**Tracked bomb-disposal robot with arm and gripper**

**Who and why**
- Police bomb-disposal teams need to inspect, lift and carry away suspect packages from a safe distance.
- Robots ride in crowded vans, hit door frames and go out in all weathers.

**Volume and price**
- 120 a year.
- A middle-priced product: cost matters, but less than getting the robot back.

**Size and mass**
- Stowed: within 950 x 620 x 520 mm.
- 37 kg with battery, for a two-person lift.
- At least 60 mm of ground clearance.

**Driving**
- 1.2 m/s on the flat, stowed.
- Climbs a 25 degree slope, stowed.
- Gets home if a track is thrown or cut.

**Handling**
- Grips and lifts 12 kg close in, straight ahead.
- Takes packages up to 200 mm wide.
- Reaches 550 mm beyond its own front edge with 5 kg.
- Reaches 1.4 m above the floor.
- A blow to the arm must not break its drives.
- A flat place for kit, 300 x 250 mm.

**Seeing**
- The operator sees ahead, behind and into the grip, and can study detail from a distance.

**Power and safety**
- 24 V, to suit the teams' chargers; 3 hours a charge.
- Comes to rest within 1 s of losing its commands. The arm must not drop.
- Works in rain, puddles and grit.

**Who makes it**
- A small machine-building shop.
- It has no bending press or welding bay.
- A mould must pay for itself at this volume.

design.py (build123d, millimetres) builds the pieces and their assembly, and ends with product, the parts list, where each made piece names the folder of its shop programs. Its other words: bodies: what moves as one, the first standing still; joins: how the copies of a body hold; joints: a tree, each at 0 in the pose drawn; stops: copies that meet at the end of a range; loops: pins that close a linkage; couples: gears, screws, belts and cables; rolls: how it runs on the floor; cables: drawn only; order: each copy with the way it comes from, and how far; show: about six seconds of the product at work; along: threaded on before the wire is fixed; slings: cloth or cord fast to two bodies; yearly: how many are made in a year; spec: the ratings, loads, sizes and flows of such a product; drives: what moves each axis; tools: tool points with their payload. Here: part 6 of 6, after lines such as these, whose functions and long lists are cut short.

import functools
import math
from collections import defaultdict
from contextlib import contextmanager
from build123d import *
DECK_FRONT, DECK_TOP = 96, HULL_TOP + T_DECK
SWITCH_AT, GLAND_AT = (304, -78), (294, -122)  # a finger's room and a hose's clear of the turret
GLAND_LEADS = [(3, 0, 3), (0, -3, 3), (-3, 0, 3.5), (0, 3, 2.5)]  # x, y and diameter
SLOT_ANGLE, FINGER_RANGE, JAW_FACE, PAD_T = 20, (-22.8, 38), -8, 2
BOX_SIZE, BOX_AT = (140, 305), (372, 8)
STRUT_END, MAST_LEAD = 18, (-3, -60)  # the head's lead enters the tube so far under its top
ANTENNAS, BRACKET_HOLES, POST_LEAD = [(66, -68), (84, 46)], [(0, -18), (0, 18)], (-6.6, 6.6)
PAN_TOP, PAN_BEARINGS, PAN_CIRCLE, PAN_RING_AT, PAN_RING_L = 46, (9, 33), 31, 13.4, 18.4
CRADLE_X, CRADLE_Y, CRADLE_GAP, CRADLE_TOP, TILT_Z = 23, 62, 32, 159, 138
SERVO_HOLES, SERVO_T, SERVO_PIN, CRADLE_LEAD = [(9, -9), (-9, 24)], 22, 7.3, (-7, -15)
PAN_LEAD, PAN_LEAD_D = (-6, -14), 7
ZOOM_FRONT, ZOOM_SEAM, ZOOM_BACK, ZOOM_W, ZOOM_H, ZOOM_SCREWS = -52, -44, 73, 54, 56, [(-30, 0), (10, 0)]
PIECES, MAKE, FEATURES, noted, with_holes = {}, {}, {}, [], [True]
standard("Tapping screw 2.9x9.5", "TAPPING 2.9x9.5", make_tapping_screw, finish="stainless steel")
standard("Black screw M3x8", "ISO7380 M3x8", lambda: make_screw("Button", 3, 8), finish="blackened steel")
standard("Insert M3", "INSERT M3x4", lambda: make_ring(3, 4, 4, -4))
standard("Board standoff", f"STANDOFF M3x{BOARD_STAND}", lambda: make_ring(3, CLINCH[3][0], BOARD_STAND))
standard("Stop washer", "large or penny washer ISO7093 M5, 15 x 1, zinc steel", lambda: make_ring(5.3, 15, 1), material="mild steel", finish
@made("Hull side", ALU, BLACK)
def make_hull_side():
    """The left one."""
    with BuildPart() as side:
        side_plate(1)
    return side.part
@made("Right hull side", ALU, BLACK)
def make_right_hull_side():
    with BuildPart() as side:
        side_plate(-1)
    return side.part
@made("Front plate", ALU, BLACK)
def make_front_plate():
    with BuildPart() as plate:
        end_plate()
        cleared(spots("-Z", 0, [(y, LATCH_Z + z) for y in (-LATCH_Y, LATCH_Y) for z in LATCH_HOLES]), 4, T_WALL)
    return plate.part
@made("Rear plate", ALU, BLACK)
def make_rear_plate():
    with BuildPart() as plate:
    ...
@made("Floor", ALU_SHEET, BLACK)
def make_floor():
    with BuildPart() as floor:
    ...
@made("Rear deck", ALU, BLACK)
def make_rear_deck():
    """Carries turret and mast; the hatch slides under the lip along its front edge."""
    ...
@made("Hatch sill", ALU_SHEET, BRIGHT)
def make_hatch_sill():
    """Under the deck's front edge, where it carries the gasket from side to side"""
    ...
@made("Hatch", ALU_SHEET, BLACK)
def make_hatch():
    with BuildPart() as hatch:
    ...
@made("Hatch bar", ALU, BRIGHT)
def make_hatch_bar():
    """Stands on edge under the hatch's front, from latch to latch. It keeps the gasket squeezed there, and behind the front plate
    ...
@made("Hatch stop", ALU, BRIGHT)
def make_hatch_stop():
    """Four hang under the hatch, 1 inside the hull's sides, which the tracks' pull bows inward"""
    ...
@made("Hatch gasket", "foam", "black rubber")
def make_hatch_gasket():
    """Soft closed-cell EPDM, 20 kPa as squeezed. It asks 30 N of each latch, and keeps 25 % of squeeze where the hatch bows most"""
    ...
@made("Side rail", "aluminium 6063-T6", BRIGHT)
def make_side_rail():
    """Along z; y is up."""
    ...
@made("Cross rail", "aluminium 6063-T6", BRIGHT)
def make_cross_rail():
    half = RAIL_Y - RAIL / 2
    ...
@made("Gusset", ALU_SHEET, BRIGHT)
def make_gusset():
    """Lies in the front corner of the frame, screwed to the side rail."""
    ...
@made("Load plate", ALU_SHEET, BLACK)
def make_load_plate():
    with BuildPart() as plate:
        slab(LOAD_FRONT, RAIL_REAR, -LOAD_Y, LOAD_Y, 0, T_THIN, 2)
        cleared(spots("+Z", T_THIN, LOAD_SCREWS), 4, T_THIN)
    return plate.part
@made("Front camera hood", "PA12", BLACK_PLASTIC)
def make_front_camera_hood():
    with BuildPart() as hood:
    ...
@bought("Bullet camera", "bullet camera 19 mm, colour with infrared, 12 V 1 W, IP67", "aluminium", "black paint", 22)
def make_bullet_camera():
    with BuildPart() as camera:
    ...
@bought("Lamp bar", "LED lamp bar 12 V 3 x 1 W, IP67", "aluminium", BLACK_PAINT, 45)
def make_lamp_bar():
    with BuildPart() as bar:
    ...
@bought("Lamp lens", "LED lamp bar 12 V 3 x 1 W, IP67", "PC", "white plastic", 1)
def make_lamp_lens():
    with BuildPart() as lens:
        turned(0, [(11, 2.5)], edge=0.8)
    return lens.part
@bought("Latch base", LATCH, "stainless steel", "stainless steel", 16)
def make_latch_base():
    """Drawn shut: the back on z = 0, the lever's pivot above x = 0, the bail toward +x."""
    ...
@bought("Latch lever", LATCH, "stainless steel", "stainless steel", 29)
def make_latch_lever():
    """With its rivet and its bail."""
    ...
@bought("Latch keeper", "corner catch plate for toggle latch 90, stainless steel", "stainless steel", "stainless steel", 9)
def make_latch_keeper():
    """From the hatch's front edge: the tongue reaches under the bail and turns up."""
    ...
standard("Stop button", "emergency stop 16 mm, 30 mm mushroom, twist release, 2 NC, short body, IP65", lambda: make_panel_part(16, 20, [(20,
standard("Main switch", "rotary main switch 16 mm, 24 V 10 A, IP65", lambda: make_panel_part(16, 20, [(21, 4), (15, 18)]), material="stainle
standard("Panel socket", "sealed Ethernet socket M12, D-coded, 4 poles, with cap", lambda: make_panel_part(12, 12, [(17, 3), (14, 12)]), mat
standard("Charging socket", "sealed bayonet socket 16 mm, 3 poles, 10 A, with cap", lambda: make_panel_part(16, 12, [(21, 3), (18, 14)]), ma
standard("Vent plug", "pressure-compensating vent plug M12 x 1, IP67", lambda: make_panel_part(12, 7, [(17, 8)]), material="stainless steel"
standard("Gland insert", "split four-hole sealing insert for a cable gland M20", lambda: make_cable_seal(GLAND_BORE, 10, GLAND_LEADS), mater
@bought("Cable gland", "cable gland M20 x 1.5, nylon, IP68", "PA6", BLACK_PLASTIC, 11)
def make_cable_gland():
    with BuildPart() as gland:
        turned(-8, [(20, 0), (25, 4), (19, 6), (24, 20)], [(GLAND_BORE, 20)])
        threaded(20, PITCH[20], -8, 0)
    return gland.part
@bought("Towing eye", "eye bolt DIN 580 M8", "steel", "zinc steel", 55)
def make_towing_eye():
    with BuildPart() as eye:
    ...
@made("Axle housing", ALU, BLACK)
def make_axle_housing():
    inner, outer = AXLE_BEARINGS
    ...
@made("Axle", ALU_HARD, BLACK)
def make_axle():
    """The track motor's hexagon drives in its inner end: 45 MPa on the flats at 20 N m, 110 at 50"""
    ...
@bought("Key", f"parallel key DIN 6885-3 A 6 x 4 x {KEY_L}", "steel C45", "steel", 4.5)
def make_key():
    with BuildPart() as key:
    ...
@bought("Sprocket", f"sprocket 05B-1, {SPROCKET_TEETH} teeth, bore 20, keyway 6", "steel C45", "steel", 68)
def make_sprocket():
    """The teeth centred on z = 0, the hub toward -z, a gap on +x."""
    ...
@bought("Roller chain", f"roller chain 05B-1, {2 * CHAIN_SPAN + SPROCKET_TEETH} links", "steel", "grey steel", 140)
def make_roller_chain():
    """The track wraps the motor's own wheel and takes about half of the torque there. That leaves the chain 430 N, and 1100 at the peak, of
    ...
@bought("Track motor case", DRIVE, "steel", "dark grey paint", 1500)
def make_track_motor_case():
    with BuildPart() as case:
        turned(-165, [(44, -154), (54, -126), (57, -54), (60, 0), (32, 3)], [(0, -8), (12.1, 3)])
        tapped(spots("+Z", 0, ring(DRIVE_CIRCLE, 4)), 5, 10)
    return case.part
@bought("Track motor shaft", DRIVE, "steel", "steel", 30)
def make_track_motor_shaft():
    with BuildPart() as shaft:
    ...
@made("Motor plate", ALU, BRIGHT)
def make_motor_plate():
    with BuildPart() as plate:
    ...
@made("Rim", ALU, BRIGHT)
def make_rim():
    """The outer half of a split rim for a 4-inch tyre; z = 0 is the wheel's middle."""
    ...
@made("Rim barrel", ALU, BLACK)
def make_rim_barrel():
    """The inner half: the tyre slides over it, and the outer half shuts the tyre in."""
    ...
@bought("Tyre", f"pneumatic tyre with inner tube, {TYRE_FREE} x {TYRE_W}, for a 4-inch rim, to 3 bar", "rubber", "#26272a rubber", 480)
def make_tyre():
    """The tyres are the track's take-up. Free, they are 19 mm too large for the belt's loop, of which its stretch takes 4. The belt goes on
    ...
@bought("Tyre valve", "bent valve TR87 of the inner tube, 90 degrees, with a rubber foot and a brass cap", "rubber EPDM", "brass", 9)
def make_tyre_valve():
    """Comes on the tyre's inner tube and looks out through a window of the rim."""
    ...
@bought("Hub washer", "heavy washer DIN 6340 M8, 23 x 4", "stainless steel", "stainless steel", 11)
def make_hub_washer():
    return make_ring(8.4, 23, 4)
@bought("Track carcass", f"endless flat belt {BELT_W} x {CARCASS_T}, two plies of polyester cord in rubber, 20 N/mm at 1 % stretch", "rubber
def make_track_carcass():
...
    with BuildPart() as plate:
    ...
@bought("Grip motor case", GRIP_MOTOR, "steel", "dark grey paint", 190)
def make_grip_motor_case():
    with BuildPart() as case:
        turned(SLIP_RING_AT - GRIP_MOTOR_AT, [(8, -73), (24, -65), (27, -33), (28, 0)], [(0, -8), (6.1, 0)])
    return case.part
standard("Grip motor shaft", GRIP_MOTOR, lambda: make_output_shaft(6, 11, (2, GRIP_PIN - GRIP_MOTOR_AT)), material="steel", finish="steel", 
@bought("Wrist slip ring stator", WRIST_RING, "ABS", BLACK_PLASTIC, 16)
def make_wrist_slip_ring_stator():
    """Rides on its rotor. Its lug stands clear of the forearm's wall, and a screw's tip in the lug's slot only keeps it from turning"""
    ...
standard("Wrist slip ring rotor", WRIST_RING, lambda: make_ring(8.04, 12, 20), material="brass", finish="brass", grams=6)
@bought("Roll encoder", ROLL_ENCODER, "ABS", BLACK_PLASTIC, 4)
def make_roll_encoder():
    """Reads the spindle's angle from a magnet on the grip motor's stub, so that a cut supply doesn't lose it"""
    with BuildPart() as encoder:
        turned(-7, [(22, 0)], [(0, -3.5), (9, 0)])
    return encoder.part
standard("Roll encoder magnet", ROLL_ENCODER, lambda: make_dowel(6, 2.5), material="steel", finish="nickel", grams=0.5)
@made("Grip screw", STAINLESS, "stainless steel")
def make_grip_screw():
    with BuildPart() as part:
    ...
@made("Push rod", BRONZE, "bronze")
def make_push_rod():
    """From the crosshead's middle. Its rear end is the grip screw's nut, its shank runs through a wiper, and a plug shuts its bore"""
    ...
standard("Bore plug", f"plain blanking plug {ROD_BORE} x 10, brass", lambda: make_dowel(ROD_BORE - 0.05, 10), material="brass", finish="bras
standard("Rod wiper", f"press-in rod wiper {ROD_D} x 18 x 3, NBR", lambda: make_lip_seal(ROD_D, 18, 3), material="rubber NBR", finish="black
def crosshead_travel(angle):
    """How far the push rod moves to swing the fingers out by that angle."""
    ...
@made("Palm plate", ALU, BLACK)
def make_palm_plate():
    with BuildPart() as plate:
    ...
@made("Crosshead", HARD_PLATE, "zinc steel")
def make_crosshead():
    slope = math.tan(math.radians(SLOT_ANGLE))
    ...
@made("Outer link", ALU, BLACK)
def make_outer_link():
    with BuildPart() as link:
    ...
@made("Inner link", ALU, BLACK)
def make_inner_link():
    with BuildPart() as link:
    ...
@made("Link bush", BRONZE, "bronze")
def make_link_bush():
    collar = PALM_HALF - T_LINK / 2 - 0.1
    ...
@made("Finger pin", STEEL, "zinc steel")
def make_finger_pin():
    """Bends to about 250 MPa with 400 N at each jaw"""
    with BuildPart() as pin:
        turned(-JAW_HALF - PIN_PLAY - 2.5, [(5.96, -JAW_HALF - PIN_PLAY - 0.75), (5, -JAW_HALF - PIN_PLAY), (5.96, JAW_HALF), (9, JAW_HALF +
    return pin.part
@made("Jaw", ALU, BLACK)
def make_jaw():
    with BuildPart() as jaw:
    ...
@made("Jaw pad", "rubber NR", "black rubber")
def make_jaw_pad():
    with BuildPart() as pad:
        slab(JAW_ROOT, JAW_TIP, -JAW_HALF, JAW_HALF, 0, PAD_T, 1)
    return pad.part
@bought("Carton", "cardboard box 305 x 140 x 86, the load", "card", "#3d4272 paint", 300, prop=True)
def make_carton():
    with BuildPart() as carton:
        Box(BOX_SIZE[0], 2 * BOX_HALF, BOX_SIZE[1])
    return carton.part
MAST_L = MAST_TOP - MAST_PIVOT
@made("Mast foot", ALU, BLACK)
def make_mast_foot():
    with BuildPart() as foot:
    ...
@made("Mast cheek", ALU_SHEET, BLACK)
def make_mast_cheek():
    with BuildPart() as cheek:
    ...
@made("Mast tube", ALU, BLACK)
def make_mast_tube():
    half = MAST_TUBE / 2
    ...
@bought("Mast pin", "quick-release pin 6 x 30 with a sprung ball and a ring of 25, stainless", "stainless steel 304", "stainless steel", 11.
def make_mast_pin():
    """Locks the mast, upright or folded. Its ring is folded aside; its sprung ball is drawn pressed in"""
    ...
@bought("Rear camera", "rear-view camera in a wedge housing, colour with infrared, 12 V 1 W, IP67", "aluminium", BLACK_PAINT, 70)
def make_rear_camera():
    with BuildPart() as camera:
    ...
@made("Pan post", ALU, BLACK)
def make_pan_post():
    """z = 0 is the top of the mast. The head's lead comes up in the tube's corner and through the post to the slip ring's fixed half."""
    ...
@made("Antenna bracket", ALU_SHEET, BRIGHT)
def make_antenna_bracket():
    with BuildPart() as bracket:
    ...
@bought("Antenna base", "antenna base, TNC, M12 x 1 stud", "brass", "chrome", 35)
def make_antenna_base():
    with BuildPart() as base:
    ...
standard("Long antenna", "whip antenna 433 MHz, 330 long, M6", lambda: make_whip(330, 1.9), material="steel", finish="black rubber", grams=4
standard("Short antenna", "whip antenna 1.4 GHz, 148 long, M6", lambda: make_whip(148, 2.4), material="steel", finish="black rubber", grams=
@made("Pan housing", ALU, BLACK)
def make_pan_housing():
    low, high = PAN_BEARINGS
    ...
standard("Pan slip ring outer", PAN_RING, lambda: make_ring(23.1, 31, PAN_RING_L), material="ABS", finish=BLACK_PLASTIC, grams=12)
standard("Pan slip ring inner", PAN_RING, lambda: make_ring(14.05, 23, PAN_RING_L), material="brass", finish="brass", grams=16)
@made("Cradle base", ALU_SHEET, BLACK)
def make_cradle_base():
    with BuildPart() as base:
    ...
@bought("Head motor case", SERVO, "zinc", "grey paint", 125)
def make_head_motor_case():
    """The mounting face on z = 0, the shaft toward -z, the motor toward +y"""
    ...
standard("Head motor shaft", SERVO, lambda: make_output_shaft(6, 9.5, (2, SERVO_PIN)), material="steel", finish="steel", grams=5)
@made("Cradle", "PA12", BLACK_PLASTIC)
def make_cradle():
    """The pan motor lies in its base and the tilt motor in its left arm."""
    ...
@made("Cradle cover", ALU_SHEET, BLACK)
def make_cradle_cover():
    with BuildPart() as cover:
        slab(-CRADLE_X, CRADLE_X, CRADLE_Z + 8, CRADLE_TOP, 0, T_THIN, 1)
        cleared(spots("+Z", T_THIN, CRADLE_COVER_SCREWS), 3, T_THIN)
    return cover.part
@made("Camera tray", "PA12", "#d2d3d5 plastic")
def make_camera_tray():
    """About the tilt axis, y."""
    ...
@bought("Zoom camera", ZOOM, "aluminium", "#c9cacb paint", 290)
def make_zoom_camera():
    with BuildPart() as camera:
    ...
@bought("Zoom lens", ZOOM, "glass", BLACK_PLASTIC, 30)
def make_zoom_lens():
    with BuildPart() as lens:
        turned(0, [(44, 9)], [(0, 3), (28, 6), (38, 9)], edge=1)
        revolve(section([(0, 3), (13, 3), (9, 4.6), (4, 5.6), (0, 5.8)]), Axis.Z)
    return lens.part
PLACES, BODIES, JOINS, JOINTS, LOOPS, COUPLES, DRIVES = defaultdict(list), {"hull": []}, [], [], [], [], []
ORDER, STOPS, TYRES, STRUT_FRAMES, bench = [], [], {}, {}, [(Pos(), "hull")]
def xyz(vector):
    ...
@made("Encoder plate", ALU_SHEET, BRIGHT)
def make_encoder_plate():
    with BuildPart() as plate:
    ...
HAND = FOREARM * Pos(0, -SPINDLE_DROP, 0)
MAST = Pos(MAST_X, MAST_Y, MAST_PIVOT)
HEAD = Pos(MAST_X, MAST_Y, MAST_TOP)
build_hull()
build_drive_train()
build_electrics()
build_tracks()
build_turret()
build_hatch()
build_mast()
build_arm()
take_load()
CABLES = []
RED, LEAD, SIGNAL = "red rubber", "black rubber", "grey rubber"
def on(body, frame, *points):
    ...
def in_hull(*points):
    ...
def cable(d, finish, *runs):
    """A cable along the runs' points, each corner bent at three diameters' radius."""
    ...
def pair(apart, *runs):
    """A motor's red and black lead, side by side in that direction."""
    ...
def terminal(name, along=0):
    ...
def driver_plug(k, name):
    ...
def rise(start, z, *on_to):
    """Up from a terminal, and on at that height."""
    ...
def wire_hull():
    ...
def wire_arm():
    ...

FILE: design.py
def wire_mast():
    def down_the_mast(start, z, k):
        """From a terminal through the gland's kth hole to the mast's inner side."""
        x, y, _ = GLAND_LEADS[k]
        gx, gy = GLAND_AT[0] + x, GLAND_AT[1] + y
        return rise(start, z, (165, -50), (200, -88), (235, -88)) + in_hull((gx, gy, 174), (gx, gy, 245)) + on("mast", MAST, (x - 12, 46 + y, 66), (x, 19 + y, 124))
    far = on("mast", HEAD, (6, 19, -120), (30, 24, -72), (*ANTENNAS[1], -34), (*ANTENNAS[1], 0))
    near = on("mast", HEAD, (20, 8, -120), (24, -18, -84), (*ANTENNAS[0], -30), (*ANTENNAS[0], 0))
    for k, (run, along) in enumerate(((far, 4), (near, 12))):
        cable(3, LEAD, down_the_mast(terminal("Radio", along), 168 + along / 2, k), run)
        cable(12, LEAD, run)
    cable(12, LEAD, in_hull((*GLAND_AT, DECK_TOP + 20), (*GLAND_AT, 245)), on("mast", MAST, (-12, 46, 66), (0, 19, 124), (0, 19, MAST_L - 112)))
    cable(3.5, LEAD, down_the_mast(driver_plug(3, "motor A"), 165, 2), on("mast", HEAD, (MAST_LEAD[0], 19, -112), (MAST_LEAD[0], 26, -90), *[(MAST_LEAD[0], y, MAST_LEAD[1]) for y in (26, 1)], (*POST_LEAD, -26), (*POST_LEAD, PAN_RING_AT)))
    cable(2.5, SIGNAL, down_the_mast(terminal("Video encoder", 28), 161, 3)[:-1], on("mast", MAST, (20, 32, 92), (34, 15, 92)))
    pair((1, 0, 0), on("cradle", HEAD, (PAN_LEAD[0], PAN_LEAD[1] + 1.5, PAN_RING_AT + PAN_RING_L), (*CRADLE_LEAD, PAN_TOP - 2), (*CRADLE_LEAD, 60), (0, -49, 60), (0, -49, TILT_Z - 58)))
    pair((1, 0, 0), on("cradle", HEAD, (*CRADLE_LEAD, 52), (*CRADLE_LEAD, 76), (0, 40, 77), (0, 52, 73)))
    cable(2, SIGNAL, on("cradle", HEAD, (*CRADLE_LEAD, 52), (*CRADLE_LEAD, 77), (3, 48, 77), (0, 48, 96), (0, 18, 96)), on("camera", HEAD, (45, 0, 94), (45, 0, TILT_Z - ZOOM_H / 2)))


wire_hull()
wire_arm()
wire_mast()


def copies(name):
    return [at * MAKE[name]() for at in PLACES[name]]


if __name__ == "__main__":
    assembly = Compound(children=[
        *copies("Hull side"),  # Hull side
        *copies("Right hull side"),  # Right hull side
        *copies("Front plate"),  # Front plate
        *copies("Rear plate"),  # Rear plate
        *copies("Axle housing"),  # Axle housing
        *copies("Axle"),  # Axle
        *copies("Motor plate"),  # Motor plate
        *copies("Floor"),  # Floor
        *copies("Battery clamp"),  # Battery clamp
        *copies("Tray"),  # Tray
        *copies("Power board"),  # Power board
        *copies("Joint driver"),  # Joint driver
        *copies("Rim barrel"),  # Rim barrel
        *copies("Rim"),  # Rim
        *copies("Track belt"),  # Track belt
        *copies("Guide lug"),  # Guide lug
        *copies("Rear deck"),  # Rear deck
        *copies("Hatch sill"),  # Hatch sill
        *copies("Worm bracket"),  # Worm bracket
        *copies("Worm spacer"),  # Worm spacer
        *copies("Worm motor plate"),  # Worm motor plate
        *copies("Clutch cone"),  # Clutch cone
        *copies("Turret shaft"),  # Turret shaft
        *copies("Clutch plate"),  # Clutch plate
        *copies("Gear pan"),  # Gear pan
        *copies("Encoder plate"),  # Encoder plate
        *copies("Platter"),  # Platter
        *copies("Cheek"),  # Cheek
        *copies("Turret skirt"),  # Turret skirt
        *copies("Hatch"),  # Hatch
        *copies("Hatch gasket"),  # Hatch gasket
        *copies("Front camera hood"),  # Front camera hood
        *copies("Cross rail"),  # Cross rail
        *copies("Side rail"),  # Side rail
        *copies("Load plate"),  # Load plate
        *copies("Gusset"),  # Gusset
        *copies("Hatch stop"),  # Hatch stop
        *copies("Hatch bar"),  # Hatch bar
        *copies("Mast foot"),  # Mast foot
        *copies("Mast cheek"),  # Mast cheek
        *copies("Mast tube"),  # Mast tube
        *copies("Pan post"),  # Pan post
        *copies("Antenna bracket"),  # Antenna bracket
        *copies("Pan housing"),  # Pan housing
        *copies("Cradle base"),  # Cradle base
        *copies("Cradle"),  # Cradle
        *copies("Camera tray"),  # Camera tray
        *copies("Cradle cover"),  # Cradle cover
        *copies("Outer tube"),  # Outer tube
        *copies("Strut yoke"),  # Strut yoke
        *copies("Piston"),  # Piston
        *copies("Inner tube"),  # Inner tube
        *copies("Piston pad"),  # Piston pad
        *copies("Collar"),  # Collar
        *copies("Collar pad"),  # Collar pad
        *copies("Wiper"),  # Wiper
        *copies("Wiper plate"),  # Wiper plate
        *copies("Root block"),  # Root block
        *copies("Magnet holder"),  # Magnet holder
        *copies("Motor hood"),  # Motor hood
        *copies("Telescope gear"),  # Telescope gear
        *copies("Gear cover"),  # Gear cover
        *copies("Chain shelf"),  # Chain shelf
        *copies("Shoulder pin"),  # Shoulder pin
        *copies("Strut pin"),  # Strut pin
        *copies("Lift pin"),  # Lift pin
        *copies("Elbow housing"),  # Elbow housing
        *copies("Tube plug"),  # Tube plug
        *copies("Elbow shaft"),  # Elbow shaft
        *copies("Elbow cover"),  # Elbow cover
        *copies("Elbow camera housing"),  # Elbow camera housing
        *copies("Camera window"),  # Camera window
        *copies("Forearm"),  # Forearm
        *copies("Wrist nose"),  # Wrist nose
        *copies("Spindle"),  # Spindle
        *copies("Roll gear"),  # Roll gear
        *copies("Grip screw"),  # Grip screw
        *copies("Roll motor plate"),  # Roll motor plate
        *copies("Roll pinion"),  # Roll pinion
        *copies("Push rod"),  # Push rod
        *copies("Palm plate"),  # Palm plate
        *copies("Crosshead"),  # Crosshead
        *copies("Inner link"),  # Inner link
        *copies("Link bush"),  # Link bush
        *copies("Outer link"),  # Outer link
        *copies("Jaw"),  # Jaw
        *copies("Jaw pad"),  # Jaw pad
        *copies("Finger pin"),  # Finger pin
        *copies("Gripper camera hood"),  # Gripper camera hood
        *copies("Hood cap"),  # Hood cap
        *copies("Forearm cover"),  # Forearm cover
        *copies("Grommet 2x6x7"),  # Grommet 2x6x7
        *copies("Dowel 3x10"),  # Dowel 3x10
        *copies("Diamond pin 3x10"),  # Diamond pin 3x10
        *copies("Lamp bar"),  # Lamp bar
        *copies("Lamp lens"),  # Lamp lens
        *copies("Button screw M3x8"),  # Button screw M3x8
        *copies("Latch base"),  # Latch base
        *copies("Latch lever"),  # Latch lever
        *copies("Button screw M4x12"),  # Button screw M4x12
        *copies("Charging socket"),  # Charging socket
        *copies("Panel nut M16x1"),  # Panel nut M16x1
        *copies("Panel socket"),  # Panel socket
        *copies("Panel nut M12x1"),  # Panel nut M12x1
        *copies("Vent plug"),  # Vent plug
        *copies("Towing eye"),  # Towing eye
        *copies("Thin nut M8"),  # Thin nut M8
        *copies("Button screw M4x16"),  # Button screw M4x16
        *copies("Sprocket"),  # Sprocket
        *copies("Bearing 6804 outer ring"),  # Bearing 6804 outer ring
        *copies("Bearing 6804 inner ring"),  # Bearing 6804 inner ring
        *copies("Lip seal 25x32x4"),  # Lip seal 25x32x4
        *copies("Circlip 20"),  # Circlip 20
        *copies("Key"),  # Key
        *copies("Cap screw M4x12"),  # Cap screw M4x12
        *copies("Set screw M4x4"),  # Set screw M4x4
        *copies("Track motor case"),  # Track motor case
        *copies("Track motor shaft"),  # Track motor shaft
        *copies("Button screw M5x14"),  # Button screw M5x14
        *copies("Standoff M5x55"),  # Standoff M5x55
        *copies("Cap screw M5x16"),  # Cap screw M5x16
        *copies("Sunk screw M5x16"),  # Sunk screw M5x16
        *copies("Roller chain"),  # Roller chain
        *copies("Stop button"),  # Stop button
        *copies("Button screw M4x8"),  # Button screw M4x8
        *copies("Standoff M4x70"),  # Standoff M4x70
        *copies("Standoff M4x30"),  # Standoff M4x30
        *copies("Button screw M4x10"),  # Button screw M4x10
        *copies("Battery"),  # Battery
        *copies("Battery pad"),  # Battery pad
        *copies("Cap screw M4x10"),  # Cap screw M4x10
        *copies("Spacer 3.2x6x5"),  # Spacer 3.2x6x5
        *copies("Clinch nut M3"),  # Clinch nut M3
        *copies("Track driver"),  # Track driver
        *copies("Computer"),  # Computer
        *copies("Radio"),  # Radio
        *copies("Video encoder"),  # Video encoder
        *copies("Contactor"),  # Contactor
        *copies("Main fuse"),  # Main fuse
        *copies("Brake chopper"),  # Brake chopper
        *copies("Brake relay"),  # Brake relay
        *copies("Button screw M3x6"),  # Button screw M3x6
        *copies("Board standoff"),  # Board standoff
        *copies("Cap screw M3x6"),  # Cap screw M3x6
        *copies("Button screw M3x10"),  # Button screw M3x10
        *copies("Tyre valve"),  # Tyre valve
        *copies("Tyre"),  # Tyre
        *copies("Button screw M5x12"),  # Button screw M5x12
        *copies("Hub washer"),  # Hub washer
        *copies("Button screw M8x16"),  # Button screw M8x16
        *copies("Track carcass"),  # Track carcass
        *copies("Track screw"),  # Track screw
        *copies("Main switch"),  # Main switch
        *copies("Cable gland"),  # Cable gland
        *copies("Panel nut M20x1.5"),  # Panel nut M20x1.5
        *copies("Gland insert"),  # Gland insert
        *copies("Lip seal 40x52x7"),  # Lip seal 40x52x7
        *copies("Dowel 4x14"),  # Dowel 4x14
        *copies("Diamond pin 4x14"),  # Diamond pin 4x14
        *copies("Worm"),  # Worm
        *copies("Bearing 7001 outer ring"),  # Bearing 7001 outer ring
        *copies("Bearing 7001 inner ring"),  # Bearing 7001 inner ring
        *copies("Worm motor case"),  # Worm motor case
        *copies("Worm motor shaft"),  # Worm motor shaft
        *copies("Sunk screw M3x10"),  # Sunk screw M3x10
        *copies("Cap screw M3x10"),  # Cap screw M3x10
        *copies("Slewing ring outer"),  # Slewing ring outer
        *copies("Slewing ring inner"),  # Slewing ring inner
        *copies("Worm wheel"),  # Worm wheel
        *copies("Clutch key"),  # Clutch key
        *copies("Disc spring"),  # Disc spring
        *copies("Clutch nut"),  # Clutch nut
        *copies("Seal race"),  # Seal race
        *copies("Turret cable seal"),  # Turret cable seal
        *copies("Lip seal 20x28x4"),  # Lip seal 20x28x4
        *copies("Pan nipple"),  # Pan nipple
        *copies("Spacer 3.2x6x20"),  # Spacer 3.2x6x20
        *copies("Cap screw M3x30"),  # Cap screw M3x30
        *copies("Encoder case"),  # Encoder case
        *copies("Encoder ring"),  # Encoder ring
        *copies("Sunk screw M6x16"),  # Sunk screw M6x16
        *copies("Cap screw M5x20"),  # Cap screw M5x20
        *copies("Grommet 2x6x3"),  # Grommet 2x6x3
        *copies("Clinch nut M4"),  # Clinch nut M4
        *copies("Insert M3"),  # Insert M3
        *copies("Bullet camera"),  # Bullet camera
        *copies("Set screw M3x8"),  # Set screw M3x8
        *copies("Tapping screw 2.9x9.5"),  # Tapping screw 2.9x9.5
        *copies("Spacer 4.3x10x13"),  # Spacer 4.3x10x13
        *copies("Cap screw M5x30"),  # Cap screw M5x30
        *copies("Button screw M4x30"),  # Button screw M4x30
        *copies("Cap screw M4x40"),  # Cap screw M4x40
        *copies("Black screw M3x8"),  # Black screw M3x8
        *copies("Latch keeper"),  # Latch keeper
        *copies("Button screw M4x6"),  # Button screw M4x6
        *copies("Grommet 5x8x3"),  # Grommet 5x8x3
        *copies("Spacer 6.2x10x19"),  # Spacer 6.2x10x19
        *copies("Rear camera"),  # Rear camera
        *copies("Cap screw M6x40"),  # Cap screw M6x40
        *copies("Lock nut M6"),  # Lock nut M6
        *copies("Spacer 4.2x8x22.6"),  # Spacer 4.2x8x22.6
        *copies("Cap screw M4x35"),  # Cap screw M4x35
        *copies("Lock nut M4"),  # Lock nut M4
        *copies("Spacer 6.2x10x22.6"),  # Spacer 6.2x10x22.6

        *copies("Spacer 6.2x10x5.0"),  # Spacer 6.2x10x5.0
        *copies("Spacer 6.2x10x8.2"),  # Spacer 6.2x10x8.2
        *copies("Mast strut body"),  # Mast strut body
        *copies("Mast strut rod"),  # Mast strut rod
        *copies("Mast strut end"),  # Mast strut end
        *copies("Cap screw M6x50"),  # Cap screw M6x50
        *copies("Cap screw M6x45"),  # Cap screw M6x45
        *copies("Mast pin"),  # Mast pin
        *copies("Sunk screw M3x8"),  # Sunk screw M3x8
        *copies("Pan slip ring outer"),  # Pan slip ring outer
        *copies("Pan slip ring inner"),  # Pan slip ring inner
        *copies("Bearing 6705 outer ring"),  # Bearing 6705 outer ring
        *copies("Bearing 6705 inner ring"),  # Bearing 6705 inner ring
        *copies("Bearing 6801 outer ring"),  # Bearing 6801 outer ring
        *copies("Bearing 6801 inner ring"),  # Bearing 6801 inner ring
        *copies("Circlip 12"),  # Circlip 12
        *copies("Grommet 4x6x3"),  # Grommet 4x6x3
        *copies("Head motor case"),  # Head motor case
        *copies("Head motor shaft"),  # Head motor shaft
        *copies("Button screw M3x25"),  # Button screw M3x25
        *copies("Grooved pin 2x12"),  # Grooved pin 2x12
        *copies("Zoom camera"),  # Zoom camera
        *copies("Zoom lens"),  # Zoom lens
        *copies("Grooved pin 2x14"),  # Grooved pin 2x14
        *copies("Spacer 3.2x6x6"),  # Spacer 3.2x6x6
        *copies("Antenna base"),  # Antenna base
        *copies("Long antenna"),  # Long antenna
        *copies("Short antenna"),  # Short antenna
        *copies("Cap screw M4x30"),  # Cap screw M4x30
        *copies("Button screw M5x8"),  # Button screw M5x8
        *copies("Lead nut"),  # Lead nut
        *copies("Lead screw"),  # Lead screw
        *copies("Cap screw M3x12"),  # Cap screw M3x12
        *copies("Stop washer"),  # Stop washer
        *copies("Button screw M5x10"),  # Button screw M5x10
        *copies("Set screw M3x3"),  # Set screw M3x3
        *copies("Bearing 708 outer ring"),  # Bearing 708 outer ring
        *copies("Bearing 708 inner ring"),  # Bearing 708 inner ring
        *copies("Spacer 8.1x12x38"),  # Spacer 8.1x12x38
        *copies("Shoulder encoder magnet"),  # Shoulder encoder magnet
        *copies("Shoulder bush"),  # Shoulder bush
        *copies("Telescope motor case"),  # Telescope motor case
        *copies("Telescope motor shaft"),  # Telescope motor shaft
        *copies("Grommet 3x9x3"),  # Grommet 3x9x3
        *copies("Set screw M4x5"),  # Set screw M4x5
        *copies("Lock nut M8"),  # Lock nut M8
        *copies("Telescope encoder magnet"),  # Telescope encoder magnet
        *copies("Telescope encoder"),  # Telescope encoder
        *copies("Cap screw M3x25"),  # Cap screw M3x25
        *copies("Spacer 3.2x6x20.5"),  # Spacer 3.2x6x20.5
        *copies("Hose clip 20"),  # Hose clip 20
        *copies("Shoulder encoder"),  # Shoulder encoder
        *copies("Spacer 4.3x8x30"),  # Spacer 4.3x8x30
        *copies("Hose clip 16"),  # Hose clip 16
        *copies("Gas strut body"),  # Gas strut body
        *copies("Gas strut rod"),  # Gas strut rod
        *copies("E-clip 9"),  # E-clip 9
        *copies("Spacer 12.2x18x25.6"),  # Spacer 12.2x18x25.6
        *copies("Spacer 12.2x18x6.6"),  # Spacer 12.2x18x6.6
        *copies("Spacer 12.2x18x14.3"),  # Spacer 12.2x18x14.3
        *copies("Spacer 12.2x19x21.3"),  # Spacer 12.2x19x21.3
        *copies("Actuator housing"),  # Actuator housing
        *copies("Actuator rod"),  # Actuator rod
        *copies("Grommet 6x13x14"),  # Grommet 6x13x14
        *copies("Cap screw M6x20"),  # Cap screw M6x20
        *copies("Bearing 6805 outer ring"),  # Bearing 6805 outer ring
        *copies("Bearing 6805 inner ring"),  # Bearing 6805 inner ring
        *copies("Sunk screw M5x20"),  # Sunk screw M5x20
        *copies("Button screw M3x5"),  # Button screw M3x5
        *copies("Grease nipple"),  # Grease nipple
        *copies("Bearing 6803 outer ring"),  # Bearing 6803 outer ring
        *copies("Bearing 6803 inner ring"),  # Bearing 6803 inner ring
        *copies("Grommet 9x13x3"),  # Grommet 9x13x3
        *copies("Elbow slip ring barrel"),  # Elbow slip ring barrel
        *copies("Elbow slip ring stub"),  # Elbow slip ring stub
        *copies("Set screw M3x6"),  # Set screw M3x6
        *copies("Cap screw M5x12"),  # Cap screw M5x12
        *copies("Grommet 13x17x8"),  # Grommet 13x17x8
        *copies("Lip seal 28x37x4"),  # Lip seal 28x37x4
        *copies("Rod wiper"),  # Rod wiper
        *copies("Bearing 308 outer ring"),  # Bearing 308 outer ring
        *copies("Bearing 308 inner ring"),  # Bearing 308 inner ring
        *copies("Grip motor case"),  # Grip motor case
        *copies("Grip motor shaft"),  # Grip motor shaft
        *copies("Set screw M4x6"),  # Set screw M4x6
        *copies("Set screw M6x6"),  # Set screw M6x6
        *copies("Wrist slip ring stator"),  # Wrist slip ring stator
        *copies("Wrist slip ring rotor"),  # Wrist slip ring rotor
        *copies("Roll encoder"),  # Roll encoder
        *copies("Roll encoder magnet"),  # Roll encoder magnet
        *copies("Spacer 3.2x6x16"),  # Spacer 3.2x6x16
        *copies("Roll motor case"),  # Roll motor case
        *copies("Roll motor shaft"),  # Roll motor shaft
        *copies("Grooved pin 3x14"),  # Grooved pin 3x14
        *copies("Bore plug"),  # Bore plug
        *copies("Hard dowel 5x18"),  # Hard dowel 5x18
        *copies("E-clip 5"),  # E-clip 5
        *copies("Grooved pin 4x18"),  # Grooved pin 4x18
        *copies("Cable chain"),  # Cable chain
        *copies("Carton"),  # Carton
    ])


product = {
    "name": "Tracked EOD robot",
    "yearly": 120,  # ten a month
    "pieces": PIECES,
    "bodies": BODIES,
    "joins": JOINS,
    "joints": JOINTS,
    "stops": STOPS,
    "loops": LOOPS,
    "couples": COUPLES,
    "drives": DRIVES,
    "slings": [["Cable chain-1", "upper arm", "inner arm"]],
    "rolls": {"along": [-1, 0, 0], "wheels": [[body, tyre] for body, tyre in TYRES.items()]},  # the tyres roll on the belts, not on the floor
    # Load chart: the operator enters the load (12 kg until then), and the computer keeps the tool point within these radii of the turret's
    # axis, by the absolute encoders of turret, shoulder, telescope and elbow. Within them the robot has to lean 12 degrees or more to tip.
    #     from straight ahead    12 kg    8 kg    5 kg    2 kg
    #     to 30 degrees           850     any     any     any
    #     to 90 degrees           380     520     750     any
    #     to 120 degrees           -      400     750     any
    #     beyond                   -       -      300     580
    # From the same figures it knows the lean that would tip the robot, and with its inertial sensor it limits slope, speed and ramps by it.
    # When the brakes fall in with no ramp (0.7 g), the stowed robot stays down; in the other rows it has under half the energy to tip.
    #     tips at       for instance                                              slope    speed       ramps
    #     45 degrees    stowed, without a load                                    10       1.4 m/s     2 m/s2
    #     45 degrees    the same                                                  30       0.3         1
    #     30 degrees    12 kg ahead, within 600 of radius and height, arm in      15       0.35        1
    #     12 degrees    the edge of the chart                                      5       0.1         0.3
    # Stowed, it is 836 x 546 x 456: telescope in, elbow 170 down, shoulder 5 up, mast folded and whips unscrewed. The computer keeps the links
    # off each other and the chassis: past 140 down the jaws stay in the arm's plane, past 150 shut, and over a track the shoulder stays 6 up.
    "tools": [{"on": "Spindle-1", "at": xyz((HAND * Pos(BOX_AT[0], 0, 0)).position), "payload_kg": 12}],
    "cables": CABLES,
    "order": ORDER,
    "show": [
        {"move": {"roll": 250, "pan": 25}, "seconds": 1.2},
        {"move": {"shoulder": -32, "elbow": 25, "tilt": -20, "pan": -10}, "seconds": 1.4},
        {"move": {"shoulder": 15, "telescope": -200, "elbow": 70, "wrist roll": 90, "tilt": 15}, "seconds": 1.6},
        {"move": {"turret": -80, "pan": -80, "shoulder": -25, "telescope": -60, "elbow": 15, "wrist roll": 0, "tilt": -15}, "seconds": 1.6},
        {"move": {"grip": round(crosshead_travel(FINGER_RANGE[1]), 1), "load": 130}, "seconds": 0.8},
    ],
    "spec": {"grams": 37000, "volts": 24, "run_hours": 3},
}
